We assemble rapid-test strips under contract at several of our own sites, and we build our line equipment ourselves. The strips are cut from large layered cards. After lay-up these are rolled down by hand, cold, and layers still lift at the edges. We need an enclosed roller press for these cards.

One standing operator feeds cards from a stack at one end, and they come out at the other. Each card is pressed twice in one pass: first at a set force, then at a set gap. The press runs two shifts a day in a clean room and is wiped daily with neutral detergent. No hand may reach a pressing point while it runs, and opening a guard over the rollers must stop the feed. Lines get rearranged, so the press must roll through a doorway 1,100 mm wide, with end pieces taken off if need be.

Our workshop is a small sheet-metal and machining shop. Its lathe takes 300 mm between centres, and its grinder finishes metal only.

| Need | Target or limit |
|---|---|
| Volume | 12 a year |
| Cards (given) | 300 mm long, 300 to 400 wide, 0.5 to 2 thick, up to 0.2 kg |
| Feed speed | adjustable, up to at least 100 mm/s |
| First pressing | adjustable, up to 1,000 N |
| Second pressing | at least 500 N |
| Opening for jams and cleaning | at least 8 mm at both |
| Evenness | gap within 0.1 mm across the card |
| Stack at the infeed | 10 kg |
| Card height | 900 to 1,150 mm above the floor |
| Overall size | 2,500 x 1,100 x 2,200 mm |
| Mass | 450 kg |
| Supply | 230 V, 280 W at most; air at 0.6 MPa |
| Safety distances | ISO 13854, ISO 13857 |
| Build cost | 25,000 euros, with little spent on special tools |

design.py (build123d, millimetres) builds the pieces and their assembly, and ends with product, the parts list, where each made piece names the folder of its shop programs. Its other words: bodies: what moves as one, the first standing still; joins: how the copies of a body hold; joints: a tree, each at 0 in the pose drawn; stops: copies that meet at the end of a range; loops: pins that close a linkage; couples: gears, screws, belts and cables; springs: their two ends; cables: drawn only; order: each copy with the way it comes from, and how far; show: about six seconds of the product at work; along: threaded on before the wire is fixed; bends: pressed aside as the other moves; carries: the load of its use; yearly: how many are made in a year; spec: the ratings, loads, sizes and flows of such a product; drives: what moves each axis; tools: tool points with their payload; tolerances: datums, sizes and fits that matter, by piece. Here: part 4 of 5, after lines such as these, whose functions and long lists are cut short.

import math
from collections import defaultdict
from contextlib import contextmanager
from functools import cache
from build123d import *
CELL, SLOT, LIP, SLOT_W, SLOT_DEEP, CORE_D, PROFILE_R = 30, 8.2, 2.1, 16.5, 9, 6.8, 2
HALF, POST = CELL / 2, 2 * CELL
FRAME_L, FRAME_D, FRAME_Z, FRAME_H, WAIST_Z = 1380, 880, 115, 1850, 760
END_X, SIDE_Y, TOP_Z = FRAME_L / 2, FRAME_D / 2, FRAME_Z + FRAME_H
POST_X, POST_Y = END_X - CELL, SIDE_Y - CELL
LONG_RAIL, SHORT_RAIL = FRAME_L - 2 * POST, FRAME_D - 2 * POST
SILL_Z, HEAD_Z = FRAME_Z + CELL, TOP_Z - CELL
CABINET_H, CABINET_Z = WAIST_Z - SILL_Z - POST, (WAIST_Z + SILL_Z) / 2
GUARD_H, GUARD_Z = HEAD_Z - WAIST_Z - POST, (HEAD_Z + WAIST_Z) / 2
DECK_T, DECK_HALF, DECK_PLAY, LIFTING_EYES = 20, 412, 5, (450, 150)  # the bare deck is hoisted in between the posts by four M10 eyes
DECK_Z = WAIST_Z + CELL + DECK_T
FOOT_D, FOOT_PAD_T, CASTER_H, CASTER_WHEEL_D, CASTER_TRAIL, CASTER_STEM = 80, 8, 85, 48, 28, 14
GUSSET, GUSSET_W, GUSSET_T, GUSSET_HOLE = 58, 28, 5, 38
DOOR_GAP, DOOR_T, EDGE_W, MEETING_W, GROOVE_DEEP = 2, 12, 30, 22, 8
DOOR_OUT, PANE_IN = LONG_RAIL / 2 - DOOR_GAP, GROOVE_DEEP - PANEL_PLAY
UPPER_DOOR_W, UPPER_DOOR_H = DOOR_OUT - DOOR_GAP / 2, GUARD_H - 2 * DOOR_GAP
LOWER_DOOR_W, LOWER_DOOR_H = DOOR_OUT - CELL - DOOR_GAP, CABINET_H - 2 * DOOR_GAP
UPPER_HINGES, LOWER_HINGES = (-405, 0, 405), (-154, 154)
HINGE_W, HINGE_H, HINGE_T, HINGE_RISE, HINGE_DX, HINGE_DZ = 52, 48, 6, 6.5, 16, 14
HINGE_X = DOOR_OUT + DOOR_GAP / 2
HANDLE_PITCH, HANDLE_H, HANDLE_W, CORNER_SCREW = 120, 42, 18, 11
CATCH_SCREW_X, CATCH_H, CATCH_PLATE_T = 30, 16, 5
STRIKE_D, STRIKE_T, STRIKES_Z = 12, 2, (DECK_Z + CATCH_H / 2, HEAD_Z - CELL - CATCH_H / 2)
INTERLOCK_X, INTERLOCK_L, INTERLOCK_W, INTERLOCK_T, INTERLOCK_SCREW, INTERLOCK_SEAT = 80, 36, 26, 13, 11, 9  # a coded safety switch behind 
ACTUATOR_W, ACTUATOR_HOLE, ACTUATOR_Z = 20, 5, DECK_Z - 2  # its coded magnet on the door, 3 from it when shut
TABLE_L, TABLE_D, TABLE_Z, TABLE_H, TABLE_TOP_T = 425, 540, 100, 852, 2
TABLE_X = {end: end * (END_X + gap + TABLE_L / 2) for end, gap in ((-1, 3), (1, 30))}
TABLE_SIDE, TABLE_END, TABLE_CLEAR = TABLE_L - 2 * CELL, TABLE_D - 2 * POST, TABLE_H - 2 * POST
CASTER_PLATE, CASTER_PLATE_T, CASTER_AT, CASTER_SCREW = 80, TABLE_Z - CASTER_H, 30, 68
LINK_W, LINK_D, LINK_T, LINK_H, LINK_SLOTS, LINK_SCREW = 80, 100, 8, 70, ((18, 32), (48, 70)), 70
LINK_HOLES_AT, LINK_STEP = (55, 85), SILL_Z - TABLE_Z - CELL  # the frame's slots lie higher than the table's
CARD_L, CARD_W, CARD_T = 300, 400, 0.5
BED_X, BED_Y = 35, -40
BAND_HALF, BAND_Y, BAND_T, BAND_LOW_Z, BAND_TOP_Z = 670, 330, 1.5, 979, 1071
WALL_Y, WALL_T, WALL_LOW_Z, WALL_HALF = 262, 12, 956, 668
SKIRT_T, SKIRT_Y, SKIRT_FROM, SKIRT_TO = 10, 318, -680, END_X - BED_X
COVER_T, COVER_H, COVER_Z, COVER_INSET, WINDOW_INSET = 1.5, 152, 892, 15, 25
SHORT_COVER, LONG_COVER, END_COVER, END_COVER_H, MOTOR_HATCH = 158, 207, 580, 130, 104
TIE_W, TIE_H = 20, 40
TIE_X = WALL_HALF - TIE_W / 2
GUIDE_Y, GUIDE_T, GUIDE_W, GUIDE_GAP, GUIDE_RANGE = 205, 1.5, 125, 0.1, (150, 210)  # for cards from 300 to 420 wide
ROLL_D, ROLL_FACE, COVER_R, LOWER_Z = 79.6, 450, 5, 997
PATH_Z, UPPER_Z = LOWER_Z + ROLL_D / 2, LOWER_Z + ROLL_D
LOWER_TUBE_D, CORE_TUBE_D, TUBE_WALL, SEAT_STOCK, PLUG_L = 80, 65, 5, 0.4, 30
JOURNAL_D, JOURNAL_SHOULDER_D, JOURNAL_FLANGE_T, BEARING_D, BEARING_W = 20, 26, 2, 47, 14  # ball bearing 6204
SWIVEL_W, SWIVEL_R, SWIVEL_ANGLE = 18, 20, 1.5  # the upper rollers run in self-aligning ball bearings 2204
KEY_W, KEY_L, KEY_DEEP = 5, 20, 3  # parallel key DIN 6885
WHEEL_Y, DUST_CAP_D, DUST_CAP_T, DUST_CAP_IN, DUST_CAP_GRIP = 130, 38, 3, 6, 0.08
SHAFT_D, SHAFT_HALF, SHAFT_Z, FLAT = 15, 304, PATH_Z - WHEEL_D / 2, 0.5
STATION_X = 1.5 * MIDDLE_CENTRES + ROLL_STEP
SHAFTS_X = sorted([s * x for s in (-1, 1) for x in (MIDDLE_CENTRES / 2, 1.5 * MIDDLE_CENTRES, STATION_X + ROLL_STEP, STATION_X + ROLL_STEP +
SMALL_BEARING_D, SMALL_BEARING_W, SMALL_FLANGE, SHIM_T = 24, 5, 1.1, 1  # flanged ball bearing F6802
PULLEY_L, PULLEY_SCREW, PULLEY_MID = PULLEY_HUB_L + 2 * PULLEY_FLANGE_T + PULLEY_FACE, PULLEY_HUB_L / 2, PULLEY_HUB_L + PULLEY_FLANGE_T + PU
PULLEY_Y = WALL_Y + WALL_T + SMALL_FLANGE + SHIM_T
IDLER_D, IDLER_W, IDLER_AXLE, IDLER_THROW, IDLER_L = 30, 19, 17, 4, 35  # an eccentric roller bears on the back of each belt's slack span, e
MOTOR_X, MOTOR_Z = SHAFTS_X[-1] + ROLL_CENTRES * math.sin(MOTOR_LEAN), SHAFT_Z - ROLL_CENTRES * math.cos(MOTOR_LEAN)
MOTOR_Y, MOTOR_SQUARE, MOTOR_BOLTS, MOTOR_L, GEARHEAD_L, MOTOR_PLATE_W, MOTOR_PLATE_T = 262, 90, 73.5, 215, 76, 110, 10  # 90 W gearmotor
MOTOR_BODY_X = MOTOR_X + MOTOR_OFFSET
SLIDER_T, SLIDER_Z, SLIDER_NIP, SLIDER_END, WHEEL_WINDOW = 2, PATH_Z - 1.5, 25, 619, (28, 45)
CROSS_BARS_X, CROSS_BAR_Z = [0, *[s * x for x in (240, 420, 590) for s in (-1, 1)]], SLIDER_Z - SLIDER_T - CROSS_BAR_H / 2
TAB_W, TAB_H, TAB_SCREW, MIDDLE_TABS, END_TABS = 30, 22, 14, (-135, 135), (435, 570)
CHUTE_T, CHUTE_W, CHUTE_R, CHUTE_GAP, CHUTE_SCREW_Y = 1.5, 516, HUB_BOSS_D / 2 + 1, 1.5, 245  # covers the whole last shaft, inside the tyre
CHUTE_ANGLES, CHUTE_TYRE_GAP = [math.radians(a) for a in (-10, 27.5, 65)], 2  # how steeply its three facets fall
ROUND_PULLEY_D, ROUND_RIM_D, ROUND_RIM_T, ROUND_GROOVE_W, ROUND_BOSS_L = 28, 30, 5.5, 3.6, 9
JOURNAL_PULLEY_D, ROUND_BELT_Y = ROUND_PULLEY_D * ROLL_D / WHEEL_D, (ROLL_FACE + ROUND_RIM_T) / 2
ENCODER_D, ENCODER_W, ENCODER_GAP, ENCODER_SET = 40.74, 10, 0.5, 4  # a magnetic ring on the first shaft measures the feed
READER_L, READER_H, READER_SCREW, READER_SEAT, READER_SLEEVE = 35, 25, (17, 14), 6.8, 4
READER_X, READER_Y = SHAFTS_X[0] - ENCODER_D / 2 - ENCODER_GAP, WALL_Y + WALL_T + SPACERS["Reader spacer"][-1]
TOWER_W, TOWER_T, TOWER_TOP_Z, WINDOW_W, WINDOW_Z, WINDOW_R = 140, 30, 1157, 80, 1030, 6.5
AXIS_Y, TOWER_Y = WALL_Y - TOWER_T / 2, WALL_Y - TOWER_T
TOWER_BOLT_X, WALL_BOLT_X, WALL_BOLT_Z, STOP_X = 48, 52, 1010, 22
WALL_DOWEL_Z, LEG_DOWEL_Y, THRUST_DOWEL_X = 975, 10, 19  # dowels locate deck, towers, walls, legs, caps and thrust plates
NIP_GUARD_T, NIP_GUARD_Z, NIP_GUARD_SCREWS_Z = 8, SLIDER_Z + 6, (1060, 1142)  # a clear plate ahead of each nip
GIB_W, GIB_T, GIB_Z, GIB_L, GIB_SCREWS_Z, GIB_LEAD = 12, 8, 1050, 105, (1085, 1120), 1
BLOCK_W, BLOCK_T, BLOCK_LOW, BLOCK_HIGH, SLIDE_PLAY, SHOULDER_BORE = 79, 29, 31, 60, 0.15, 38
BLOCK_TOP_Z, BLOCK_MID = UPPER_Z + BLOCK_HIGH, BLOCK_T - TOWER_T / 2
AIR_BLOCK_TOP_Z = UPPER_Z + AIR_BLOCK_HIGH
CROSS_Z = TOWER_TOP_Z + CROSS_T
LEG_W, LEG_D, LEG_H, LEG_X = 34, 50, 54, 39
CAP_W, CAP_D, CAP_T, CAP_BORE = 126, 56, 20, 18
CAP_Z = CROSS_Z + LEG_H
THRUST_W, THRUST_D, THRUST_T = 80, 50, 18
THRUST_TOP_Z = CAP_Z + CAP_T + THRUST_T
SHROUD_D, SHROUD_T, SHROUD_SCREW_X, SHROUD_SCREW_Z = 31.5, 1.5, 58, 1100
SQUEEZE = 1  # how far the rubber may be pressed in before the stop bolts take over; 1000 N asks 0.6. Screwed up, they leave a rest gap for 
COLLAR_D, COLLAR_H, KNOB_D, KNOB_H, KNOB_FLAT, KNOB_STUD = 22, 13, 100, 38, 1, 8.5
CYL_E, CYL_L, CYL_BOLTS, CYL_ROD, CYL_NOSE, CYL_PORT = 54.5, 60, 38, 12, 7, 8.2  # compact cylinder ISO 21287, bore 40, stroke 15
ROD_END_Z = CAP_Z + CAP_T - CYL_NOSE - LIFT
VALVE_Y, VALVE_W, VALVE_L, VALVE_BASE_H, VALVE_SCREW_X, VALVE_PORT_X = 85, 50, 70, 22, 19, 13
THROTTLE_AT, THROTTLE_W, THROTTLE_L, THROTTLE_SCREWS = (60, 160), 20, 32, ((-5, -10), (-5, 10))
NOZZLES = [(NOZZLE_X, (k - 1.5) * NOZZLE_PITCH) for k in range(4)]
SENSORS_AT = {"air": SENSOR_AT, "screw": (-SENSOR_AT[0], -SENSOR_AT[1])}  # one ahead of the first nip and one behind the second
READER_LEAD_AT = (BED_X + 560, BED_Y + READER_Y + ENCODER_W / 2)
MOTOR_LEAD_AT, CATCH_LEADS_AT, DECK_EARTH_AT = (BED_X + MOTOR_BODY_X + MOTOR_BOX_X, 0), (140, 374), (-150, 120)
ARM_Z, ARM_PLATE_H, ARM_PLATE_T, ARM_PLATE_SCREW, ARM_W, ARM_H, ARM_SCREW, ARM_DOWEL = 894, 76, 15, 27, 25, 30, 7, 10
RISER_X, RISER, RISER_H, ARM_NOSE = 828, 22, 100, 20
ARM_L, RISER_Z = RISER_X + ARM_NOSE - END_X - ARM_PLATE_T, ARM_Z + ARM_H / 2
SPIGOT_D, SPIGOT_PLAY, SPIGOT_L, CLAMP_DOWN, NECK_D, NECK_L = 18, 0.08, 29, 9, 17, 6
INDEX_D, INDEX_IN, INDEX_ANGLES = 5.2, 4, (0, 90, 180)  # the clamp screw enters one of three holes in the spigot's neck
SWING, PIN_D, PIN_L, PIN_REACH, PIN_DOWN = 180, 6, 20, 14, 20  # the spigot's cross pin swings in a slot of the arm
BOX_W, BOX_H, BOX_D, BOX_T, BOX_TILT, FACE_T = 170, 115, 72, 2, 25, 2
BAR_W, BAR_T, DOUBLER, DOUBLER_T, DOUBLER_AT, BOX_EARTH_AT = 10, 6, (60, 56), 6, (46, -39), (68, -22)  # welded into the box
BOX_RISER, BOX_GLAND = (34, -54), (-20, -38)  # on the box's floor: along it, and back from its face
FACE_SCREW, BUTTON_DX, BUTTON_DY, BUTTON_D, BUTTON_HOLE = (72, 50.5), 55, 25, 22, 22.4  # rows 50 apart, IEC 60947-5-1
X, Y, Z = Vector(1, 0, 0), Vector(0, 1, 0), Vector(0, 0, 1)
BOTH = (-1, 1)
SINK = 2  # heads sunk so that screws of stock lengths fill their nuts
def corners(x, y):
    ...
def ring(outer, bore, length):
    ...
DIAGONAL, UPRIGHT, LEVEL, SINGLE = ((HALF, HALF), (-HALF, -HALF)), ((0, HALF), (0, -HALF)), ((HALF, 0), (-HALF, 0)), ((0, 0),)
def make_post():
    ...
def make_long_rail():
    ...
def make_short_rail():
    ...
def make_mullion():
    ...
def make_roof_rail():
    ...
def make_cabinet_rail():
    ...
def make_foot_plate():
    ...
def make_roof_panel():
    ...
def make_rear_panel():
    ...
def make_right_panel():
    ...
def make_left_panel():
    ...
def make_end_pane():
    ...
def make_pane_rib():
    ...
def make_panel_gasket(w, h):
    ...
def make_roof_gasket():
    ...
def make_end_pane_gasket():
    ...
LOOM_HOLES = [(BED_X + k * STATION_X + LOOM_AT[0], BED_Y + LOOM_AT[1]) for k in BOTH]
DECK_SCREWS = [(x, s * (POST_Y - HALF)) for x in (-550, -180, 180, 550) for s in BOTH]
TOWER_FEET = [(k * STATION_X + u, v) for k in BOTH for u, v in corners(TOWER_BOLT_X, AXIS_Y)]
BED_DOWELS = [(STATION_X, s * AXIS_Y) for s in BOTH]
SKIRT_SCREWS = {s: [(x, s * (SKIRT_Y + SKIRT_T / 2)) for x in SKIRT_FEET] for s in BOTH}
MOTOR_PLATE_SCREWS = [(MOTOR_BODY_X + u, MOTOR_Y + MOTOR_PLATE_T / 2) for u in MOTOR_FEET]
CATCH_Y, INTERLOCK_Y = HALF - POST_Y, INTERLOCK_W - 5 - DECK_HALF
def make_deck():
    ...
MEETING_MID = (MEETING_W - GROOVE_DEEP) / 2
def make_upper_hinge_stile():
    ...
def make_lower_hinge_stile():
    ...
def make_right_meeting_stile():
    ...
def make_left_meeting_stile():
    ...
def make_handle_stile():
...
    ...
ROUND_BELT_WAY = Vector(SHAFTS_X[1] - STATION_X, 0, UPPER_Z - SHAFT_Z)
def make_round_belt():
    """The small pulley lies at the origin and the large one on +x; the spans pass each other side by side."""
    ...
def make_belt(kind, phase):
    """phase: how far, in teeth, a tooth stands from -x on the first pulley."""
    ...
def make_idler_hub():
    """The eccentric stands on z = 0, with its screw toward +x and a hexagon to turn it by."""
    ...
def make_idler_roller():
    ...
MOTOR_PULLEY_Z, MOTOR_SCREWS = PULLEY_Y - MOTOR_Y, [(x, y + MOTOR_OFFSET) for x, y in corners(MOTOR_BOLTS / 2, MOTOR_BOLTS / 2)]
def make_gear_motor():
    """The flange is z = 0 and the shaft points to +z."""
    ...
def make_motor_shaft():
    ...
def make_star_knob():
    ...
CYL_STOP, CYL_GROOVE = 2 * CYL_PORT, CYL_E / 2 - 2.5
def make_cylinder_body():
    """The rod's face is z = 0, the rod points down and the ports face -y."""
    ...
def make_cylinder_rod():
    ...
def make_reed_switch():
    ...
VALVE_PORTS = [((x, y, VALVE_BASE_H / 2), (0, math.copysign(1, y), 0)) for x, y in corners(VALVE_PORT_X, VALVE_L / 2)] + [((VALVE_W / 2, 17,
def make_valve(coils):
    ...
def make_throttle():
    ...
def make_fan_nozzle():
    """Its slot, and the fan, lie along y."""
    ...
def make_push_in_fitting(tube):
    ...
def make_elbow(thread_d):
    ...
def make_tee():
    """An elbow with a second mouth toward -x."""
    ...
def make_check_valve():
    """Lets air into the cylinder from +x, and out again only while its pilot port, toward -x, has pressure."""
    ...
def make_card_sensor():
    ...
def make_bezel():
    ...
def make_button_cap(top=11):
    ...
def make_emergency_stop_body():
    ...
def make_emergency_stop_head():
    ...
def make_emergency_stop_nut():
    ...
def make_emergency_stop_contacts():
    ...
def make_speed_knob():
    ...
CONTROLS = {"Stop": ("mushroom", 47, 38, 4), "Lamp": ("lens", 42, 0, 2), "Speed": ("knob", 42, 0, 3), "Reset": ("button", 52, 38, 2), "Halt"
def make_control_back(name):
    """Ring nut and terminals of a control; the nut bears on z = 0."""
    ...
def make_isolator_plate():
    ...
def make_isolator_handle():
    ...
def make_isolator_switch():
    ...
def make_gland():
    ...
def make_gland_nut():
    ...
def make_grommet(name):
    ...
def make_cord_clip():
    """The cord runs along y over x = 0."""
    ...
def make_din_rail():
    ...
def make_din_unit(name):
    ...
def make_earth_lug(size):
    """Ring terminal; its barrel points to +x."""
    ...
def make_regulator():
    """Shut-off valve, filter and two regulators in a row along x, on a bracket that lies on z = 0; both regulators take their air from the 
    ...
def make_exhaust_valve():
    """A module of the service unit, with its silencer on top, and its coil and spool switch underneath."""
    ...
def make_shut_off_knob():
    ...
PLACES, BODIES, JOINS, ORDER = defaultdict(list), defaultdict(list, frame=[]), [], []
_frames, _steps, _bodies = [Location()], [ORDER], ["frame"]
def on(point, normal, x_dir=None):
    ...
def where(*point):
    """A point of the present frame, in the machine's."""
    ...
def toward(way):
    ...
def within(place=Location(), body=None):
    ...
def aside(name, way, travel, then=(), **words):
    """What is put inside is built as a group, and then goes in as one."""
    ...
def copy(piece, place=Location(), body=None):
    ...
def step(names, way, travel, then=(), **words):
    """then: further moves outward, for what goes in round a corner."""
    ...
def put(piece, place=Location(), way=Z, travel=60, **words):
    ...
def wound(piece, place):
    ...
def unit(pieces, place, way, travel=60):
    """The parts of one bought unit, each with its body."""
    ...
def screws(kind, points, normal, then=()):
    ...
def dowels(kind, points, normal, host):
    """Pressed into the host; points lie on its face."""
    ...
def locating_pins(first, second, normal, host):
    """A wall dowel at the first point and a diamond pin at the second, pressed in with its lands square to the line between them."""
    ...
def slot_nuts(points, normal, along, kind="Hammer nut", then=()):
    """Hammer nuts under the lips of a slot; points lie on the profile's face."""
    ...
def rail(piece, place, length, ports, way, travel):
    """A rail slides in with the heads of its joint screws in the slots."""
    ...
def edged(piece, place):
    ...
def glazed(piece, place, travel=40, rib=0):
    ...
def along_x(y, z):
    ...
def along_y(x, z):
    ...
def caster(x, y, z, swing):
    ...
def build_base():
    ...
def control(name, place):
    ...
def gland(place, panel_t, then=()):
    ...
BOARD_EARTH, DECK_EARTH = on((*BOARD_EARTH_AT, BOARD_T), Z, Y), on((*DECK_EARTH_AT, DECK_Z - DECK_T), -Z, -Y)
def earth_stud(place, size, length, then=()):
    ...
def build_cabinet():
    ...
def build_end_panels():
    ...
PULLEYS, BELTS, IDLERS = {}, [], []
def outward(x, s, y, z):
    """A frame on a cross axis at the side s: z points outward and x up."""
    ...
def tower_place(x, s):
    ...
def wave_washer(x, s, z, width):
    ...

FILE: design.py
def roller(tube_piece, journal_pieces, x, z, body, bearing):
    """A roller with its front and rear journal and their bearings; bearing(s) gives the rings of a side, from the inner one outward, each with its body."""
    with within(body=body):
        tube = put(tube_piece, outward(x, 1, 0, z))
        journals = {s: put(piece, outward(x, s, ROLL_FACE / 2, z), s * Y, PLUG_L + 20) for s, piece in zip(BOTH, journal_pieces)}
        if tube_piece == "Roller core":
            JOINS.append([put("Roller cover", outward(x, 1, 0, z), Y, ROLL_FACE + 40), tube, "overmould"])
    for s, journal in journals.items():
        inner, *_ = unit(bearing(s), outward(x, s, TOWER_Y, z), s * Y, 80)
        JOINS.extend([[journal, tube, "press"], [inner, journal, "press"]])


def build_tower(x, s):
    with aside("tower", -Y, 100):
        tower = put("Tower", tower_place(x, s))
        wave_washer(x, s, LOWER_Z, BEARING_W)
        locating_pins(*[(x + s * k * WALL_BOLT_X, s * WALL_Y, WALL_DOWEL_Z) for k in BOTH], s * Y, tower)
        with within(Pos(x, s * AXIS_Y)):
            dowels("Leg dowel", [(u, v, TOWER_TOP_Z) for u, v in LEG_DOWELS], Z, tower)
            put("Stop nut", Pos(s * STOP_X, 0, WINDOW_Z), Z, 140)
            put("Stop bolt", Pos(s * STOP_X, 0, UPPER_Z - BLOCK_LOW - SQUEEZE - 4), Z, 140)
            for k in BOTH:
                put("Guide gib", Pos(k * (WINDOW_W - GIB_T) / 2, 0, GIB_Z + GIB_L / 2), Z, GIB_L + 10)
                screws("Countersunk screw M6x35", [(k * (TOWER_W / 2 - SINK), 0, z) for z in GIB_SCREWS_Z], k * X)


def set_screws(seat, length, size=5):
    """One on the flat or the key and one square to it, both with thread locker."""
    screws(f"Set screw M{size}x{length}", [(seat + length, 0, PULLEY_SCREW)], X)
    screws(f"Set screw M{size}x{length}", [(0, SHAFT_D / 2 + length, PULLEY_SCREW)], Y)


def large_pulley(axis, place):
    with within(place, axis):
        put("Parallel key", on((SHAFT_D / 2 - KEY_DEEP, 0, KEY_AT), X, Z), X, 15)
        name = put("Large pulley", travel=PULLEY_L + 5)
        set_screws(SHAFT_D / 2 - KEY_DEEP + KEY_W, 10)
    return name


def belt(pair, s):
    """A belt slides on slack, together with its small pulleys and over the large one; then its roller is put in and turned up."""
    piece, place = belt_run(pair, s)
    small = {axis: outward(x, s, PULLEY_Y, z) for axis, x, z in pair if z == SHAFT_Z}
    with aside("belt", s * Y, PULLEY_L + 5):
        for axis, seat in small.items():
            with within(body=axis):
                PULLEYS[axis, s] = put("Small pulley", seat, s * Y, PULLEY_L + 5)
        name = wound(piece, place)
    BELTS.append((name, {axis: PULLEYS[axis, s] for axis, _, _ in pair}))
    for axis, seat in small.items():
        with within(seat, axis):
            set_screws(SHAFT_D / 2 - FLAT, 6)
    if piece != "Motor belt":
        (centre, way), body, axis = idler(pair, s), f"belt roller {len(IDLERS) + 1}", next(iter(small))
        with within(on((centre.X, s * (WALL_Y + WALL_T), centre.Z), s * Y, way)):
            _, wheel = unit([("Tensioner hub", None), ("Tensioner roller", body)], Location(), Z, IDLER_L + 5)
            screws("Cap screw M6x45", [(IDLER_THROW, 0, IDLER_L)], Z)
        IDLERS.append((body, centre, {"follows": body, "drive": axis, "between": [wheel, PULLEYS[axis, s]], "belt": name, "crossed": True}))


SLIDERS = [(piece, Pos(0, 0, SLIDER_Z) * Rot(Z=turn)) for piece, turn in (("Middle slider", 0), ("End slider", 0), ("End slider", 180))]


def build_wall(s):
    with aside("wall", s * Y, 60):
        wall = put("Bed wall", on((0, s * WALL_Y, WALL_LOW_Z), s * Y, -s * X))
        JOINS.extend([put("Dust cap", outward(x, s, WALL_Y, SHAFT_Z), -s * Y, 20), wall, "press"] for x in (SHAFTS_X[0], SHAFTS_X[-1]))
    return wall


def wall_screws(s):
    screws("Button screw M8x30", [(x, s * (WALL_Y + WALL_T), WALL_BOLT_Z) for x in WALL_BOLTS_X], s * Y)
    screws("Countersunk screw M6x25", [(x, s * (WALL_Y + WALL_T), z) for x, z in TIE_SCREWS], s * Y)
    screws("Countersunk screw M5x25", [(x, s * (WALL_Y + WALL_T), z) for x, z in CROSS_BAR_SCREWS], s * Y)


def tab_screws(s):
    screws("Button screw M4x10", [(x, s * (WALL_Y - SLIDER_T), SLIDER_Z + TAB_SCREW) for x in TABS_X], -s * Y)


def from_below(kind, points):
    """Screws up through the deck, from inside the cabinet."""
    screws(kind, [(x, y, DECK_Z - DECK_T) for x, y in points], -Z, [-100 * Z, -FRAME_D * Y])


def build_shaft(x):
    axis = f"shaft {SHAFTS_X.index(x) + 1}"
    with aside("shaft", -Y, 60), within(outward(x, 1, 0, SHAFT_Z), axis):
        shaft = put("Conveyor shaft")
        for s in BOTH:
            with within(on((0, 0, s * WHEEL_Y), s * Z, X)):
                with aside("wheel", Z, SHAFT_HALF - WHEEL_Y + 40):
                    hub = put("Wheel hub")
                    JOINS.append([put("Wheel tyre", travel=40), hub, "press"])
                screws("Set screw M4x8", [(SHAFT_D / 2 + 8, 0, HUB_SCREW_Z)], X)
        if x == SHAFTS_X[-2]:
            with within(on((0, 0, -ROLL_FACE / 2), -Z, X)):
                put("Round belt pulley", travel=SHAFT_HALF - ROLL_FACE / 2 + 20)
                screws("Set screw M5x6", [(SHAFT_D / 2 + 6, 0, ROUND_RIM_T + ROUND_BOSS_L / 2)], X)
    return axis, shaft


READER = on((READER_X, READER_Y, SHAFT_Z), Y, -X)


def build_encoder():
    seat, axis = outward(SHAFTS_X[0], 1, PULLEY_Y, SHAFT_Z), AXES[0][0]
    step([copy("Reader spacer", on((x, WALL_Y + WALL_T, z), Y)) for x, z in READER_SCREWS], Y, 20)
    step([copy("Encoder reader", READER), copy("Encoder ring", seat, axis)], Y, 40)
    with within(seat, axis):
        set_screws(SHAFT_D / 2 - FLAT, 6, ENCODER_SET)
    screws("Cap screw M3x25", [(x, READER_Y + READER_SEAT, z) for x, z in READER_SCREWS], Y)


def build_conveyor():
    walls = {1: build_wall(1)}
    for x in STATIONS.values():
        build_tower(x, 1)
    for k in BOTH:
        put("End tie", on((k * TIE_X, 0, WALL_LOW_Z + TIE_H / 2), Y, X), -Y)
    step([copy("Cross bar", on((x, 0, CROSS_BAR_Z), Y, X)) for x in CROSS_BARS_X], -Y, 60)
    wall_screws(1)
    for name, x in STATIONS.items():
        with aside("lower roller", -Y, 100):
            body = f"{name} lower roller"
            roller("Lower roller", ["Drive journal"] * 2, x, LOWER_Z, body, lambda s: [("Roller bearing inner", body), ("Roller bearing outer", None)])
        build_tower(x, -1)
    shafts = dict(build_shaft(x) for x in SHAFTS_X[1:-1])
    for piece, place in SLIDERS:
        put(piece, place, travel=160)
    tab_screws(1)
    shafts.update(build_shaft(x) for x in (SHAFTS_X[0], SHAFTS_X[-1]))
    walls[-1] = build_wall(-1)
    wall_screws(-1)
    tab_screws(-1)
    for s in BOTH:
        for axis, x, z in AXES:
            if axis in shafts:
                inner, outer = unit([("Shaft bearing inner", axis), ("Shaft bearing outer", None)], outward(x, s, PULLEY_Y - SHIM_T - SMALL_BEARING_W, z), s * Y, 45)
                JOINS.extend([[inner, shafts[axis], "press"], [outer, walls[s], "press"]])  # the inner ring is only a push fit on the h6 shaft
                with within(body=axis):
                    put("Shim ring", outward(x, s, PULLEY_Y - SHIM_T, z), s * Y, 40)
            else:
                PULLEYS[axis, s] = large_pulley(axis, outward(x, s, PULLEY_Y, z))
    build_encoder()
    for run in BELT_RUNS[:-1]:
        belt(*run)


def build_motor():
    with aside("motor", -X, 150):
        put("Motor plate", on((MOTOR_BODY_X, MOTOR_Y, DECK_Z), Y, -X))
        with within(outward(MOTOR_X, 1, MOTOR_Y, MOTOR_Z)):
            unit([("Gear motor", None), ("Motor shaft", "motor shaft")], Location(), -Z)
            step([copy("Motor washer", Pos(x, y, MOTOR_PLATE_T)) for x, y in MOTOR_SCREWS], Z, 10)
            screws("Cap screw M8x100", [(x, y, MOTOR_PLATE_T + 1.6) for x, y in MOTOR_SCREWS], Z)
            step([copy("Lock nut", on((x, y, -GEARHEAD_L), -Z)) for x, y in MOTOR_SCREWS], -Z, 20)
            PULLEYS["motor shaft", 1] = large_pulley("motor shaft", Pos(0, 0, MOTOR_PULLEY_Z))
    from_below("Countersunk screw M5x30", MOTOR_PLATE_SCREWS)
    belt(*BELT_RUNS[-1])


def cover(piece, place, w, h):
    with within(place):
        put(piece, travel=20)
        screws("Button screw M4x10", [(u, v, COVER_T) for u, v in cover_screws(w, h)], Z)


def build_bed_covers():
    for x in STATIONS.values():
        with within(on((x + TOWER_W / 2, 0, NIP_GUARD_Z + NIP_GUARD_H / 2), X, Y)):
            put("Nip guard", way=Y, travel=130)
            screws("Button screw M5x16", [(u, v, NIP_GUARD_T) for u, v in NIP_GUARD_SCREWS], Z)
    for s in BOTH:
        with aside("skirt", Z, 400):
            put("Skirt", on((0, s * (SKIRT_Y + SKIRT_T / 2) + SKIRT_T / 2, DECK_Z), -Y, X), s * Y)
            for piece, x, w in COVERS:
                cover(piece, on((x, s * (SKIRT_Y + SKIRT_T), COVER_Z), s * Y, -s * X), w, COVER_H)
        from_below("Countersunk screw M5x30", SKIRT_SCREWS[s])
    for s, x in SKIRT_ENDS.items():
        with within(on((x, 0, DECK_Z), s * X, s * Y)):
            put("End skirt", travel=80)
            screws("Button screw M4x20", [(u, v, SKIRT_T) for u, v in END_SKIRT_SCREWS], Z)
        cover("End cover", on((x + s * SKIRT_T, 0, END_COVER_Z), s * X, s * Y), END_COVER, END_COVER_H)
    for s in BOTH:
        with within(Rot(Z=90 - 90 * s)):
            with within(on((-WALL_HALF - BAND_T, WALL_Y, BAND_LOW_Z + BAND_PLAY), X, Y)):
                put("Guard end", way=-Z, travel=30)
                screws("Button screw M4x8", [(u, v, 0) for u, v in GUARD_END_HOLES], -Z)
            put("Belt guard", Pos(0, WALL_Y, BAND_TOP_Z), X, 2 * BAND_HALF + 30)
            for piece, x, _ in GUIDES:
                put(piece, Pos(x, GUIDE_Y, BAND_TOP_Z + GUIDE_T))
            screws("Button screw M5x12", [(x, GUIDE_SCREW_Y, BAND_TOP_Z + GUIDE_T) for x in GUIDE_SCREWS_X], Z)
    with within(Pos(SHAFTS_X[-1], 0, SHAFT_Z) * Rot(Z=180)):
        put("Outfeed chute", way=X.rotate(Axis.Y, math.degrees(CHUTE_ANGLES[0])))
        screws("Button screw M5x10", [(CHUTE_TIE + CHUTE_T, s * CHUTE_SCREW_Y, CHUTE_SCREW_Z - SHAFT_Z) for s in BOTH], X)

# Each block of the screw station goes its own way, and the roller's axis tilts between them
CARRIAGES = {"air": dict.fromkeys(BOTH, "air carriage"), "screw": {-1: "screw carriage", 1: "rear screw carriage"}}
ROLLER_AXES = {"air": "air carriage", "screw": "screw roller axis"}


def build_station(name):
    carriages, spinning = CARRIAGES[name], f"{name} upper roller"
    with aside("upper roller", Z, 160):
        roller("Roller core", ["Belt journal" if name == "screw" else "Idle journal", "Idle journal"], 0, UPPER_Z, spinning,
               lambda s: [("Swivel bearing inner", spinning), ("Swivel bearing cage", ROLLER_AXES[name]), ("Swivel bearing outer", carriages[s])])
        for s in BOTH:
            with aside("block", s * Y, 40), within(body=carriages[s]):
                put("Air bearing block" if name == "air" else "Bearing block", on((0, s * (TOWER_Y + BLOCK_T), UPPER_Z), -s * Y, s * X))
                wave_washer(0, s, UPPER_Z, SWIVEL_W)
    if name == "screw":  # the belt is threaded through the slider, crossed and welded
        wound("Round belt", on(Vector(0, -ROUND_BELT_Y, UPPER_Z) - ROUND_BELT_WAY, -Y, ROUND_BELT_WAY))
    with aside("cross plate", Z, 60):
        put(f"{name.capitalize()} cross plate", Pos(0, 0, TOWER_TOP_Z))
        with within(Pos(0, VALVE_Y, CROSS_Z)):
            put(f"{name.capitalize()} station valve")
            screws("Cap screw M4x30", [(s * VALVE_SCREW_X, 0, VALVE_BASE_H) for s in BOTH], Z)
            for at, way in VALVE_PORTS:
                put("Push-in fitting", on(at, way), way, 15)
        with within(Pos(*THROTTLE_AT, CROSS_Z)):
            put("Air throttle")
            screws("Cap screw M4x30", [(x, y, VALVE_BASE_H) for x, y in THROTTLE_SCREWS], Z)
        put("Card sensor", Pos(*SENSORS_AT[name], CROSS_Z))
        if name == "screw":
            for x, y in NOZZLES:
                put("Blow-off elbow", on((x, y, CROSS_Z), Z, X if y < 0 else -X), Z, 20)
                put("Fan nozzle", on((x, y, TOWER_TOP_Z), -Z, X), -Z, 15)  # set along the roller, with thread sealant
    for s, side in ((-1, "front"), (1, "rear")):
        with within(Pos(0, s * AXIS_Y) * Rot(Z=90 - 90 * s)):
            for turn in (0, 180):
                put("Cap leg", Rot(Z=turn) * Pos(LEG_X, 0, CROSS_Z))
            if name == "screw":
                put("Nip spring", Pos(0, 0, BLOCK_TOP_Z), Z, 100)
                with within(Rot(Z=KNOB_TURN), f"{side} knob"):
                    put("Gap screw", Pos(0, 0, GAP_SCREW_Z), Z, 120)
            with aside("cap", Z, 120):
                dowels("Cap dowel", [(x, y, CAP_Z) for x, y in CAP_DOWELS], -Z, put("Tower cap", Pos(0, 0, CAP_Z)))
                with aside("cylinder" if name == "air" else "thrust plate", Z, 120):
                    if name == "air":
                        body, _ = step([copy("Cylinder body", Pos(0, 0, CAP_Z + CAP_T)), copy("Cylinder rod", Pos(0, 0, ROD_END_Z), carriages[s])], Z, 40)
                        with within(body=carriages[s]):
                            put("Push rod", Pos(0, 0, AIR_BLOCK_TOP_Z), -Z, 30)  # with thread locker, against a spanner on the piston rod's flats
                        JOINS.append([put("Reed switch", Pos(-s * CYL_GROOVE, 7, CAP_Z + CAP_T + 15 + 10 * s), Z, 70), body, "clamp"])
                        for piece, z in (("Cylinder tee", CYL_L - CYL_PORT), ("Pilot check valve", CYL_PORT)):
                            put(piece, on((0, -CYL_E / 2, CAP_Z + CAP_T + z), -Y, s * X), -Y, 20)
                    else:
                        dowels("Cap dowel", [(x, y, CAP_Z + CAP_T) for x, y in THRUST_DOWELS], -Z, put("Thrust plate", Pos(0, 0, CAP_Z + CAP_T)))
                screws("Cap screw M6x20", [(x, y, CAP_Z + CYL_SEAT) for x, y in CYL_SCREWS], -Z)
            screws("Cap screw M8x90", [(k * TOWER_BOLT_X, 0, CAP_Z + CAP_T - CAP_SEAT) for k in BOTH], Z)
            if name == "air":
                with within(body=carriages[s]):
                    screws("Button screw M6x30", [(0, TOWER_Y + BLOCK_T - AXIS_Y, UPPER_Z + ROD_PIN_Y)], Y)
            else:
                put("Drag screw", on((0, -KNOB_SEAT_D / 2, CAP_Z + CAP_T + THRUST_T / 2), -Y), -Y, 30)
                with within(Rot(Z=KNOB_TURN), f"{side} knob"):
                    put("Thrust collar", Pos(0, 0, THRUST_TOP_Z), Z, 80)
                    put("Star knob", Pos(0, 0, THRUST_TOP_Z + COLLAR_H))
                    put("Dome nut", Pos(0, 0, THRUST_TOP_Z + COLLAR_H + KNOB_H), Z, 20)
    for s in BOTH:
        put("Shroud standoff", on((s * SHROUD_SCREW_X, -WALL_Y, SHROUD_SCREW_Z), -Y, X), -Y, 20)
    put("Tower shroud", on((0, -WALL_Y - SHROUD_D, SHROUD_Z), -Y, X), -Y)
    screws("Button screw M4x8", [(s * SHROUD_SCREW_X, -WALL_Y - SHROUD_D, SHROUD_SCREW_Z) for s in BOTH], -Y)
    step([copy("Shroud spacer", on((s * SHROUD_SCREW_X, WALL_Y, SHROUD_SCREW_Z), Y)) for s in BOTH], Y, 20)
    put("Rear shroud", on((0, REAR_SHROUD_Y, SHROUD_Z), Y, -X), Y)
    screws("Button screw M4x14", [(s * SHROUD_SCREW_X, REAR_SHROUD_Y + SHROUD_T, SHROUD_SCREW_Z) for s in BOTH], Y)


KNOB_TURN = 40
BED = Pos(BED_X, BED_Y)


def build_deck():
    slot_nuts([(x, y, DECK_Z - DECK_T) for x, y in DECK_SCREWS], Z, X)
    with aside("deck", Z, TOP_Z - WAIST_Z):
        deck = put("Deck", Pos(0, 0, DECK_Z - DECK_T))
        locating_pins(*[(BED_X + x, BED_Y + y, DECK_Z) for x, y in BED_DOWELS], Z, deck)
        earth_stud(DECK_EARTH, 4, 8)
        for piece, points in (("Loom grommet", LOOM_HOLES), ("Motor grommet", [MOTOR_LEAD_AT]), ("Catch grommet", [*corners(*CATCH_LEADS_AT), READER_LEAD_AT])):
            step([copy(piece, on((x, y, DECK_Z), -Z)) for x, y in points], Z, 40)
    screws("Countersunk screw M6x25", [(x, y, DECK_Z - SINK) for x, y in DECK_SCREWS], Z)
    with within(BED):
        with aside("bed", Z, TOP_Z - WAIST_Z):
            build_conveyor()
        from_below("Countersunk screw M8x35", TOWER_FEET)
        build_motor()
        build_bed_covers()
        for name, x in STATIONS.items():
            with within(Pos(x, 0)):
                build_station(name)
    for turn in (0, 180):
        with within(Rot(Z=turn)):
            put("Guard catch", Pos(0, CATCH_Y, DECK_Z))
            screws("Cap screw M4x20", [(s * CATCH_SCREW_X, CATCH_Y, DECK_Z + CATCH_H - 5) for s in BOTH], Z)
            for s in BOTH:
                put("Guard switch", Pos(s * INTERLOCK_X, INTERLOCK_Y, DECK_Z))
                screws("Cap screw M4x16", [(s * INTERLOCK_X + k * INTERLOCK_SCREW, INTERLOCK_Y, DECK_Z + INTERLOCK_SEAT) for k in BOTH], Z)


def build_guard():
    for s in BOTH:
        glazed("End pane", on((s * (END_X - HALF), 0, GUARD_Z), X, Y), TOP_Z - WAIST_Z, rib=-s)
    with aside("roof", Z, 100):
        glazed("Roof panel", Pos(0, 0, HEAD_Z + HALF))
        for s in BOTH:
            rail("Long rail", along_x(s * POST_Y, HEAD_Z), LONG_RAIL, DIAGONAL, s * Y, 40)
        rail("Roof rail", along_y(0, HEAD_Z - HALF), SHORT_RAIL, SINGLE, X, END_X + POST)
        for s in BOTH:
            rail("Short rail", along_y(s * POST_X, HEAD_Z), SHORT_RAIL, DIAGONAL, s * X, 40)
        for turn in (0, 180):
            with within(Rot(Z=turn) * Pos(0, CATCH_Y, HEAD_Z - CELL) * Rot(Y=180)):
                slot_nuts([(s * CATCH_SCREW_X, 0, 0) for s in BOTH], Z, X, "Hammer nut M4")
                put("Guard catch")
                screws("Cap screw M4x16", [(s * CATCH_SCREW_X, 0, CATCH_H - 5) for s in BOTH], Z)
    under = HEAD_Z - CELL
    for corner, way in ([((x, y, under), -math.copysign(1, y) * Y) for x, y in corners(POST_X - HALF, POST_Y - CELL)]
                        + [((s * (POST_X - CELL), POST_Y - HALF, under), -s * X) for s in BOTH]):
        with within(on(corner, -Z, way)):
            here = Plane(_frames[-1])
            out = [here.to_local_coords(here.origin + v) for v in (Vector(-corner[0] / 2, -corner[1] / 2, -150), -FRAME_D * Y)]
            slot_nuts([(GUSSET_HOLE, 0, 0)], Z, X, then=out)
            slot_nuts([(0, 0, GUSSET_HOLE)], X, Z, then=out)
            put("Gusset", way=X + Z, travel=20, then=out)
            screws("Button screw M6x12", [(GUSSET_HOLE, 0, GUSSET_T)], Z, [40 * (X + Z), *out])
            screws("Button screw M6x12", [(GUSSET_T, 0, GUSSET_HOLE)], X, [40 * (X + Z), *out])


DOORS = {}


def build_door(level, side, rear=False):
    """Laid out as a right door; a left one is the same, turned over about the y axis."""
    upper = level == "upper"
    z, w, h, hinges, meeting = (GUARD_Z, UPPER_DOOR_W, UPPER_DOOR_H, UPPER_HINGES, MEETING_W) if upper else (CABINET_Z, LOWER_DOOR_W, LOWER_DOOR_H, LOWER_HINGES, EDGE_W)
    name, free = f"{'rear' if rear else level} {side} door", DOOR_OUT - w
    mid, fixing = (free + meeting + DOOR_OUT - EDGE_W) / 2, free + (MEETING_MID if upper else EDGE_W / 2)
    holes = [v + s * HINGE_DZ for v in hinges for s in BOTH]
    with within(Rot(Z=180 * rear) * Pos(0, -SIDE_Y, z) * Rot(Y=180 * (side == "left"))):
        slot_nuts([(HINGE_X + HINGE_DX, 0, v) for v in holes], -Y, Z)
        with aside(name, -Y, 60), within(body=name):
            edged("Door pane" if upper else "Door panel", on((mid, DOOR_T / 2, 0), -Y, X))
            for s in BOTH:
                put(f"{level.capitalize()} door rail", on((mid, 0, s * h / 2), s * X, -s * Z), s * Z, 30)
            put(f"{level.capitalize()} hinge stile", Pos(DOOR_OUT, 0, 0) * Rot(Y=180), X, 30)
            put(f"{side.capitalize()} meeting stile" if upper else "Handle stile", Pos(free, 0, 0), -X, 30)
            for x, way, width in ((DOOR_OUT, X, EDGE_W), (free, -X, meeting)):
                screws(f"Countersunk screw M4x{40 if width == EDGE_W else 35}", [(x, DOOR_T / 2, s * (h / 2 - CORNER_SCREW)) for s in BOTH], way)
            if side == "right" or not upper:
                put("Bow handle", on((fixing, 0, 0), -Y, X), -Y)
                screws("Cap screw M6x16", [(fixing, -HANDLE_SEAT, s * HANDLE_PITCH / 2) for s in BOTH], -Y)
            up = 1 if side == "right" else -1
            heights = [(v - z) * up for v in STRIKES_Z] if upper else [0]
            strikes = step([copy("Door strike", on((fixing, DOOR_T, v), Y)) for v in heights], Y, 20)
            screws("Countersunk screw M3x8", [(fixing, DOOR_T + STRIKE_T, v) for v in heights], Y)
            if upper:
                with within(on((INTERLOCK_X, DOOR_T, (ACTUATOR_Z - z) * up), Y, -up * X)):
                    put("Guard actuator", travel=20)
                    screws("Cap screw M4x16", [(s * INTERLOCK_SCREW, 0, INTERLOCK_SEAT) for s in BOTH], Z)
            for v in hinges:
                unit([("Hinge door leaf", None), ("Hinge frame leaf", "frame")], on((HINGE_X, 0, v), -Y, X), -Y)
            screws("Countersunk screw M6x16", [(HINGE_X - HINGE_DX, HINGE_SINK - HINGE_T, v) for v in holes], -Y)
        screws("Countersunk screw M6x12", [(HINGE_X + HINGE_DX, HINGE_SINK - HINGE_T, v) for v in holes], -Y)
        DOORS[name] = {"at": where(HINGE_X, -HINGE_RISE, 0), "axis": toward(Z),
                       "stops": list(zip(strikes, [f"Guard catch-{k + rear}" for k in (1, 3)] if upper else ["Cabinet catch-1"]))}


CASTER_SWINGS = {1: (-15, 0, -55, -20), -1: (-150, 180, 180, 180)}


def build_table(end):
    mid_z = TABLE_Z + TABLE_H / 2
    with within(Pos(TABLE_X[end], BED_Y)):
        with aside("table", end * X, 100):
            for x, y in TABLE_POSTS:
                put("Table post", Pos(x, y, mid_z) * Rot(Z=180 * (y < 0)))
            for z in (TABLE_Z + CELL, TABLE_Z + TABLE_H - CELL):
                way = Z if z > mid_z else -Z
                for s in BOTH:
                    rail("Table side rail", along_x(s * (TABLE_D / 2 - HALF), z), TABLE_SIDE, UPRIGHT, way, 80)
                    rail("Table end rail", along_y(s * (TABLE_L / 2 - HALF), z), TABLE_END, UPRIGHT, way, 80)
                for s in BOTH * (z < mid_z):
                    glazed("Table side panel", on((0, s * (TABLE_D / 2 - HALF), mid_z), s * Y, -s * X), TABLE_H)
                    glazed("Table end panel", on((s * (TABLE_L / 2 - HALF), 0, mid_z), s * X, s * Y), TABLE_H)
            top = put("Table top", Pos(0, 0, TABLE_Z + TABLE_H))
            screws("Button screw M8x12", [(x, y, TABLE_Z + TABLE_H + TABLE_TOP_T) for x, y in TABLE_TOP_SCREWS], Z)
            for (x, y), turn, swing in zip(corners(TABLE_L / 2, TABLE_D / 2), (0, 270, 90, 180), CASTER_SWINGS[end]):
                with within(Pos(x, y, CASTER_H) * Rot(Z=turn)):
                    for (u, v), along in zip(CASTER_SCREWS, (Y, X)):
                        slot_nuts([(u, v, CASTER_PLATE_T)], -Z, along)
                    put("Caster plate", way=-Z, travel=30)
                    screws("Countersunk screw M6x20", [(u, v, SINK) for u, v in CASTER_SCREWS], -Z)
                    caster(CASTER_AT, CASTER_AT, 0, swing - turn)
    for s in BOTH:
        hand = end * s
        with within(on((end * END_X, BED_Y + s * TABLE_D / 2, SILL_Z - LINK_STEP / 2), hand * Z, end * X)):
            seats = [h["at"] for h in link_holes(hand)]
            for _, y, z in seats:
                slot_nuts([(0, y, z)], X, Z if abs(where(0, y, 0)[1]) > POST_Y - CELL else Y)
            slot_nuts([(LINK_SCREW, 0, z) for z in link_rows(hand)], Y, X)
            put("Link bracket" if hand > 0 else "Mirrored link bracket", way=Y)
            screws("Countersunk screw M6x16", seats, X)
            screws("Button screw M6x16", [(LINK_SCREW, LINK_T, z) for z in link_rows(hand)], Y)
    return top


SWIVEL = Pos(RISER_X, -POST_Y, RISER_Z)
BOX = SWIVEL * RISER_TOP * Rot(X=90) * Pos(-BOX_RISER[0], BOX_H / 2, -BOX_RISER[1])
BOX_EARTH = on((BOX_EARTH_AT[0], BOX_T + DOUBLER_T - BOX_H / 2, BOX_EARTH_AT[1]), Y, -Z)
CLAMP = SWIVEL * on((NECK_D / 2 - INDEX_IN + STAR_KNOB_STUD, 0, -CLAMP_DOWN), X)


def build_box():
    floor = BOX_T - BOX_H / 2
    with aside("box", Y, 60):  # TIG-welded, tapped, then coated
        box = put("Control box")
        parts = [put("Box doubler", on((DOUBLER_AT[0], floor, DOUBLER_AT[1]), Y, X), Z, BOX_D + 10),
                 *[put("Box bar", on((0, s * FACE_SCREW[1], -BAR_T / 2), X, Y), Z, 20) for s in BOTH],
                 *[put("Box side", on((s * (BOX_W - BOX_T) / 2 - BOX_T / 2, 0, 0), X, Y), s * X, 20) for s in BOTH]]
        JOINS.extend([part, box, "weld"] for part in parts)
    screws("Button screw M5x16", [(x, floor + DOUBLER_T, z) for x, z in RISER_SCREWS], Y, [2 * BOX_D * Z])
    earth_stud(BOX_EARTH, 4, 6, [-2 * BOX_D * X])
    gland(on((BOX_GLAND[0], -BOX_H / 2, BOX_GLAND[1]), -Y, Z), BOX_T, [-20 * Z, 2 * BOX_D * X])
    with aside("face plate", Z, 60):
        put("Face plate")
        for (x, y), name in zip(BUTTONS, CONTROLS):
            control(name, Pos(x, y, FACE_T))
    screws("Button screw M4x8", [(x, y, FACE_T) for x, y in FACE_SCREWS], Z)


def build_control():
    with within(on((END_X, -POST_Y, ARM_Z), X, Y)):
        slot_nuts([(x, y, 0) for x, y in ARM_PLATE_SCREWS], Z, Y)
        with aside("arm", Z, 60):
            dowels("Cap dowel", [(x, y, ARM_PLATE_T) for x, y in ARM_DOWELS], Z, put("Arm plate"))
            put("Control arm", on((0, -ARM_H / 2, ARM_PLATE_T + ARM_L / 2), Y, Z))
            screws("Countersunk screw M5x30", [(x, y, 0) for x, y in ARM_SCREWS], -Z)
        screws("Countersunk screw M6x20", [(x, y, ARM_PLATE_T - SINK) for x, y in ARM_PLATE_SCREWS], Z)
    with within(body="control box"):
        with aside("control box", Z, 60):
            riser = put("Riser", SWIVEL)
            with within(BOX):
                build_box()
        JOINS.append([put("Stop pin", SWIVEL * on((PIN_REACH - PIN_L, 0, -PIN_DOWN), X), X, 40), riser, "press"])
    unit([("Clamp screw", "clamp knob"), ("Clamp knob", "clamp knob")], CLAMP, X, 30)


build_base()
build_end_panels()
build_deck()
build_cabinet()
build_guard()
for _side in ("left", "right"):
    build_door("upper", _side)
    build_door("lower", _side)
    build_door("upper", _side, rear=True)
build_control()
build_table(-1)
INFEED_TOP = build_table(1)
JOINS.append([put("Card", Pos(TABLE_X[1] - 15, BED_Y + 40, TABLE_Z + TABLE_H + TABLE_TOP_T)), INFEED_TOP, "rests"])
CARD_AHEAD = 8
CARD_X = STATION_X + CARD_L / 2 + CARD_AHEAD
with within(body="card"):
    put("Card", BED * Pos(CARD_X, 0, PATH_Z), X, CARD_L + 100)


def copies(piece, shape):
    return [place * shape for place in PLACES[piece]]


if __name__ == "__main__":
    assembly = Compound(children=[
        *copies("Floor panel", make_roof_panel()),  # Floor panel
        *copies("Roof gasket", make_roof_gasket()),  # Roof gasket
        *copies("Long rail", make_long_rail()),  # Long rail
        *copies("Button screw M8x20", make_button_screw(8, 20)),  # Button screw M8x20
        *copies("Short rail", make_short_rail()),  # Short rail
        *copies("Mullion", make_mullion()),  # Mullion
        *copies("Cabinet rail", make_cabinet_rail()),  # Cabinet rail
        *copies("Hammer nut", make_hammer_nut(6)),  # Hammer nut
        *copies("Hammer nut M4", make_hammer_nut(4)),  # Hammer nut M4
        *copies("Cabinet catch", make_cabinet_catch()),  # Cabinet catch
        *copies("Button screw M6x12", make_button_screw(6, 12)),  # Button screw M6x12
        *copies("Post", make_post()),  # Post
        *copies("Foot plate", make_foot_plate()),  # Foot plate
        *copies("Countersunk screw M6x20", make_countersunk_screw(6, 20)),  # Countersunk screw M6x20
        *copies("Caster housing", make_caster_housing()),  # Caster housing
        *copies("Caster wheel", make_caster_wheel()),  # Caster wheel
        *copies("Caster thumbwheel", make_caster_thumbwheel()),  # Caster thumbwheel
        *copies("Levelling foot", make_foot()),  # Levelling foot
        *copies("Foot pad", make_foot_pad()),  # Foot pad
        *copies("Foot nut", make_nut(16)),  # Foot nut
        *copies("Rear panel", make_rear_panel()),  # Rear panel
        *copies("Rear panel gasket", make_panel_gasket(LONG_RAIL, CABINET_H)),  # Rear panel gasket
        *copies("Left panel", make_left_panel()),  # Left panel
        *copies("End panel gasket", make_panel_gasket(SHORT_RAIL, CABINET_H)),  # End panel gasket
        *copies("Right panel", make_right_panel()),  # Right panel
        *copies("Electrical plate", make_electrical_plate()),  # Electrical plate
        *copies("Electrical hood", make_electrical_hood()),  # Electrical hood
        *copies("Earth nut", make_nut(4)),  # Earth nut
        *copies("Lead grommet", make_grommet("Lead grommet")),  # Lead grommet
        *copies("DIN rail", make_din_rail()),  # DIN rail
        *copies("Button screw M4x6", make_button_screw(4, 6)),  # Button screw M4x6
        *copies("Breaker", make_din_unit("Breaker")),  # Breaker
        *copies("Contactor", make_din_unit("Contactor")),  # Contactor
        *copies("Speed controller", make_din_unit("Speed controller")),  # Speed controller
        *copies("Power supply", make_din_unit("Power supply")),  # Power supply
        *copies("Safety relay", make_din_unit("Safety relay")),  # Safety relay
        *copies("Logic controller", make_din_unit("Logic controller")),  # Logic controller
        *copies("Terminal row", make_din_unit("Terminal row")),  # Terminal row
        *copies("Filter regulator", make_regulator()),  # Filter regulator
        *copies("Safety exhaust valve", make_exhaust_valve()),  # Safety exhaust valve
        *copies("Shut-off knob", make_shut_off_knob()),  # Shut-off knob
        *copies("Inlet fitting", make_push_in_fitting(8)),  # Inlet fitting
        *copies("Push-in fitting", make_push_in_fitting(6)),  # Push-in fitting
        *copies("Earth lug M4", make_earth_lug(4)),  # Earth lug M4
        *copies("Earth lug M6", make_earth_lug(6)),  # Earth lug M6
        *copies("Button screw M6x8", make_button_screw(6, 8)),  # Button screw M6x8
        *copies("Cord clip", make_cord_clip()),  # Cord clip
        *copies("Button screw M6x10", make_button_screw(6, 10)),  # Button screw M6x10
        *copies("Panel grommet", make_grommet("Panel grommet")),  # Panel grommet
        *copies("Cable gland", make_gland()),  # Cable gland
        *copies("Gland nut", make_gland_nut()),  # Gland nut
        *copies("Isolator switch", make_isolator_switch()),  # Isolator switch
        *copies("Isolator plate", make_isolator_plate()),  # Isolator plate
        *copies("Isolator handle", make_isolator_handle()),  # Isolator handle
        *copies("Button screw M4x16", make_button_screw(4, 16)),  # Button screw M4x16
        *copies("Deck", make_deck()),  # Deck
        *copies("Button screw M4x8", make_button_screw(4, 8)),  # Button screw M4x8
        *copies("Loom grommet", make_grommet("Loom grommet")),  # Loom grommet
        *copies("Motor grommet", make_grommet("Motor grommet")),  # Motor grommet
        *copies("Catch grommet", make_grommet("Catch grommet")),  # Catch grommet
        *copies("Tower", make_tower()),  # Tower
        *copies("Wall dowel", make_dowel("Wall dowel")),  # Wall dowel
        *copies("Diamond pin", make_diamond_pin()),  # Diamond pin
        *copies("Leg dowel", make_dowel("Leg dowel")),  # Leg dowel
        *copies("Cap dowel", make_dowel("Cap dowel")),  # Cap dowel
        *copies("Wave washer", make_wave_washer()),  # Wave washer
        *copies("Stop nut", make_nut(6)),  # Stop nut
        *copies("Stop bolt", make_stop_bolt()),  # Stop bolt
        *copies("Guide gib", make_guide_gib()),  # Guide gib
        *copies("Countersunk screw M6x35", make_countersunk_screw(6, 35)),  # Countersunk screw M6x35
        *copies("Lower roller", make_lower_roller()),  # Lower roller
        *copies("Drive journal", make_drive_journal()),  # Drive journal
        *copies("Roller bearing inner", make_bearing_inner(BEARING_W)),  # Roller bearing inner
        *copies("Roller bearing outer", make_bearing_outer()),  # Roller bearing outer
        *copies("Swivel bearing inner", make_bearing_inner(SWIVEL_W)),  # Swivel bearing inner
        *copies("Swivel bearing cage", make_swivel_cage()),  # Swivel bearing cage
        *copies("Swivel bearing outer", make_swivel_outer()),  # Swivel bearing outer
        *copies("Countersunk screw M8x35", make_countersunk_screw(8, 35)),  # Countersunk screw M8x35
        *copies("Bed wall", make_bed_wall()),  # Bed wall
        *copies("Dust cap", make_dust_cap()),  # Dust cap
        *copies("Button screw M8x30", make_button_screw(8, 30)),  # Button screw M8x30
        *copies("End tie", make_end_tie()),  # End tie
        *copies("Cross bar", make_cross_bar()),  # Cross bar
        *copies("Countersunk screw M5x25", make_countersunk_screw(5, 25)),  # Countersunk screw M5x25
        *copies("Conveyor shaft", make_conveyor_shaft()),  # Conveyor shaft
        *copies("Wheel hub", make_wheel_hub()),  # Wheel hub
        *copies("Wheel tyre", make_wheel_tyre()),  # Wheel tyre
        *copies("Set screw M4x8", make_set_screw(4, 8)),  # Set screw M4x8
        *copies("Round belt pulley", make_round_belt_pulley()),  # Round belt pulley
        *copies("Middle slider", make_middle_slider()),  # Middle slider
        *copies("End slider", make_end_slider()),  # End slider
        *copies("Countersunk screw M6x25", make_countersunk_screw(6, 25)),  # Countersunk screw M6x25
        *copies("Shaft bearing inner", make_small_bearing_inner()),  # Shaft bearing inner
        *copies("Shaft bearing outer", make_small_bearing_outer()),  # Shaft bearing outer

        *copies("Shim ring", ring(21, SHAFT_D + 0.1, SHIM_T)),  # Shim ring
        *copies("Parallel key", make_key()),  # Parallel key
        *copies("Large pulley", make_large_pulley()),  # Large pulley
        *copies("Set screw M5x10", make_set_screw(5, 10)),  # Set screw M5x10
        *copies("Encoder ring", make_encoder_ring()),  # Encoder ring
        *copies("Set screw M4x6", make_set_screw(4, 6)),  # Set screw M4x6
        *copies("Reader spacer", make_spacer("Reader spacer")),  # Reader spacer
        *copies("Encoder reader", make_encoder_reader()),  # Encoder reader
        *copies("Cap screw M3x25", make_cap_screw(3, 25)),  # Cap screw M3x25
        *copies("Set screw M5x6", make_set_screw(5, 6)),  # Set screw M5x6
        *copies("Motor plate", make_motor_plate()),  # Motor plate
        *copies("Gear motor", make_gear_motor()),  # Gear motor
        *copies("Motor shaft", make_motor_shaft()),  # Motor shaft
        *copies("Motor washer", ring(16, 8.4, 1.6)),  # Motor washer
        *copies("Cap screw M8x100", make_cap_screw(8, 100)),  # Cap screw M8x100
        *copies("Lock nut", make_lock_nut()),  # Lock nut
        *copies("Small pulley", make_small_pulley()),  # Small pulley
        *copies("End belt", make_belt("End belt", 0.5)),  # End belt
        *copies("Roller belt", make_belt("Roller belt", 0)),  # Roller belt
        *copies("Middle belt", make_belt("Middle belt", 0.5)),  # Middle belt
        *copies("Motor belt", make_belt("Motor belt", -0.3)),  # Motor belt
        *copies("Tensioner hub", make_idler_hub()),  # Tensioner hub
        *copies("Tensioner roller", make_idler_roller()),  # Tensioner roller
        *copies("Cap screw M6x45", make_cap_screw(6, 45)),  # Cap screw M6x45
        *copies("Button screw M4x10", make_button_screw(4, 10)),  # Button screw M4x10
        *copies("Nip guard", make_nip_guard()),  # Nip guard
        *copies("Button screw M5x16", make_button_screw(5, 16)),  # Button screw M5x16
        *copies("Guard end", make_guard_end()),  # Guard end
        *copies("End skirt", make_end_skirt()),  # End skirt
        *copies("Button screw M4x20", make_button_screw(4, 20)),  # Button screw M4x20
        *copies("End cover", make_end_cover()),  # End cover
        *copies("Skirt", make_skirt()),  # Skirt
        *copies("Short cover", make_short_cover()),  # Short cover
        *copies("Long cover", make_long_cover()),  # Long cover
        *copies("Belt guard", make_belt_guard()),  # Belt guard
        *copies("Outfeed chute", make_outfeed_chute()),  # Outfeed chute
        *copies("Button screw M5x10", make_button_screw(5, 10)),  # Button screw M5x10
        *copies("End guide", make_end_guide()),  # End guide
        *copies("Middle guide", make_middle_guide()),  # Middle guide
        *copies("Button screw M5x12", make_button_screw(5, 12)),  # Button screw M5x12
        *copies("Countersunk screw M5x30", make_countersunk_screw(5, 30)),  # Countersunk screw M5x30
        *copies("Roller core", make_roller_core()),  # Roller core
        *copies("Roller cover", make_roller_cover()),  # Roller cover
        *copies("Idle journal", make_idle_journal()),  # Idle journal
        *copies("Belt journal", make_belt_journal()),  # Belt journal
        *copies("Round belt", make_round_belt()),  # Round belt
        *copies("Bearing block", make_bearing_block()),  # Bearing block
        *copies("Air bearing block", make_air_bearing_block()),  # Air bearing block
        *copies("Button screw M6x30", make_button_screw(6, 30)),  # Button screw M6x30
        *copies("Shroud standoff", make_hexagon_standoff_male_standoff()),  # Shroud standoff
        *copies("Tower shroud", make_tower_shroud()),  # Tower shroud
        *copies("Shroud spacer", make_spacer("Shroud spacer")),  # Shroud spacer
        *copies("Rear shroud", make_rear_shroud()),  # Rear shroud
        *copies("Button screw M4x14", make_button_screw(4, 14)),  # Button screw M4x14
        *copies("Air cross plate", make_air_cross_plate()),  # Air cross plate
        *copies("Air station valve", make_valve(2)),  # Air station valve
        *copies("Cap screw M4x30", make_cap_screw(4, 30)),  # Cap screw M4x30
        *copies("Cap leg", make_cap_leg()),  # Cap leg
        *copies("Push rod", make_push_rod()),  # Push rod
        *copies("Tower cap", make_tower_cap()),  # Tower cap
        *copies("Cylinder body", make_cylinder_body()),  # Cylinder body
        *copies("Cylinder rod", make_cylinder_rod()),  # Cylinder rod
        *copies("Reed switch", make_reed_switch()),  # Reed switch
        *copies("Cylinder tee", make_tee()),  # Cylinder tee
        *copies("Pilot check valve", make_check_valve()),  # Pilot check valve
        *copies("Cap screw M6x20", make_cap_screw(6, 20)),  # Cap screw M6x20
        *copies("Cap screw M8x90", make_cap_screw(8, 90)),  # Cap screw M8x90
        *copies("Card sensor", make_card_sensor()),  # Card sensor
        *copies("Screw cross plate", make_screw_cross_plate()),  # Screw cross plate
        *copies("Screw station valve", make_valve(1)),  # Screw station valve
        *copies("Nip spring", make_nip_spring()),  # Nip spring
        *copies("Gap screw", make_gap_screw()),  # Gap screw
        *copies("Thrust plate", make_thrust_plate()),  # Thrust plate
        *copies("Drag screw", make_drag_screw()),  # Drag screw
        *copies("Thrust collar", make_thrust_collar()),  # Thrust collar
        *copies("Star knob", make_star_knob()),  # Star knob
        *copies("Dome nut", make_dome_nut()),  # Dome nut
        *copies("Blow-off elbow", make_elbow(5)),  # Blow-off elbow
        *copies("Fan nozzle", make_fan_nozzle()),  # Fan nozzle
        *copies("Air throttle", make_throttle()),  # Air throttle
        *copies("Guard catch", make_guard_catch()),  # Guard catch
        *copies("Guard switch", make_guard_switch()),  # Guard switch
        *copies("Guard actuator", make_guard_actuator()),  # Guard actuator
        *copies("Cap screw M4x16", make_cap_screw(4, 16)),  # Cap screw M4x16
        *copies("Cap screw M4x20", make_cap_screw(4, 20)),  # Cap screw M4x20
        *copies("End pane", make_end_pane()),  # End pane
        *copies("End pane gasket", make_end_pane_gasket()),  # End pane gasket
        *copies("Pane rib", make_pane_rib()),  # Pane rib
        *copies("Roof panel", make_roof_panel()),  # Roof panel
        *copies("Roof rail", make_roof_rail()),  # Roof rail
        *copies("Gusset", make_gusset()),  # Gusset
        *copies("Door pane", make_door_pane()),  # Door pane
        *copies("Door pane gasket", make_door_gasket(UPPER_LIGHT)),  # Door pane gasket
        *copies("Upper door rail", make_upper_door_rail()),  # Upper door rail
        *copies("Upper hinge stile", make_upper_hinge_stile()),  # Upper hinge stile
        *copies("Left meeting stile", make_left_meeting_stile()),  # Left meeting stile
        *copies("Countersunk screw M4x40", make_countersunk_screw(4, 40)),  # Countersunk screw M4x40
        *copies("Countersunk screw M4x35", make_countersunk_screw(4, 35)),  # Countersunk screw M4x35
        *copies("Door strike", make_strike()),  # Door strike
        *copies("Countersunk screw M3x8", make_countersunk_screw(3, 8)),  # Countersunk screw M3x8
        *copies("Hinge door leaf", make_door_leaf()),  # Hinge door leaf
        *copies("Hinge frame leaf", make_frame_leaf()),  # Hinge frame leaf
        *copies("Countersunk screw M6x16", make_countersunk_screw(6, 16)),  # Countersunk screw M6x16
        *copies("Countersunk screw M6x12", make_countersunk_screw(6, 12)),  # Countersunk screw M6x12
        *copies("Door panel", make_door_panel()),  # Door panel
        *copies("Door panel gasket", make_door_gasket(LOWER_LIGHT)),  # Door panel gasket
        *copies("Lower door rail", make_lower_door_rail()),  # Lower door rail
        *copies("Lower hinge stile", make_lower_hinge_stile()),  # Lower hinge stile
        *copies("Handle stile", make_handle_stile()),  # Handle stile
        *copies("Bow handle", make_bow_handle()),  # Bow handle
        *copies("Cap screw M6x16", make_cap_screw(6, 16)),  # Cap screw M6x16
        *copies("Right meeting stile", make_right_meeting_stile()),  # Right meeting stile
        *copies("Arm plate", make_arm_plate()),  # Arm plate
        *copies("Control arm", make_control_arm()),  # Control arm
        *copies("Riser", make_riser()),  # Riser
        *copies("Control box", make_control_box()),  # Control box
        *copies("Box doubler", make_box_doubler()),  # Box doubler
        *copies("Box bar", make_box_bar()),  # Box bar
        *copies("Box side", make_box_side()),  # Box side
        *copies("Face plate", make_face_plate()),  # Face plate
        *copies("Stop bezel", make_emergency_stop_body()),  # Stop bezel
        *copies("Stop mushroom", make_emergency_stop_head()),  # Stop mushroom
        *copies("Stop ring nut", make_emergency_stop_nut()),  # Stop ring nut
        *copies("Stop terminals", make_emergency_stop_contacts()),  # Stop terminals
        *copies("Lamp bezel", make_bezel()),  # Lamp bezel
        *copies("Lamp lens", make_button_cap(12)),  # Lamp lens
        *copies("Lamp terminals", make_control_back("Lamp")),  # Lamp terminals
        *copies("Speed bezel", make_bezel()),  # Speed bezel
        *copies("Speed knob", make_speed_knob()),  # Speed knob
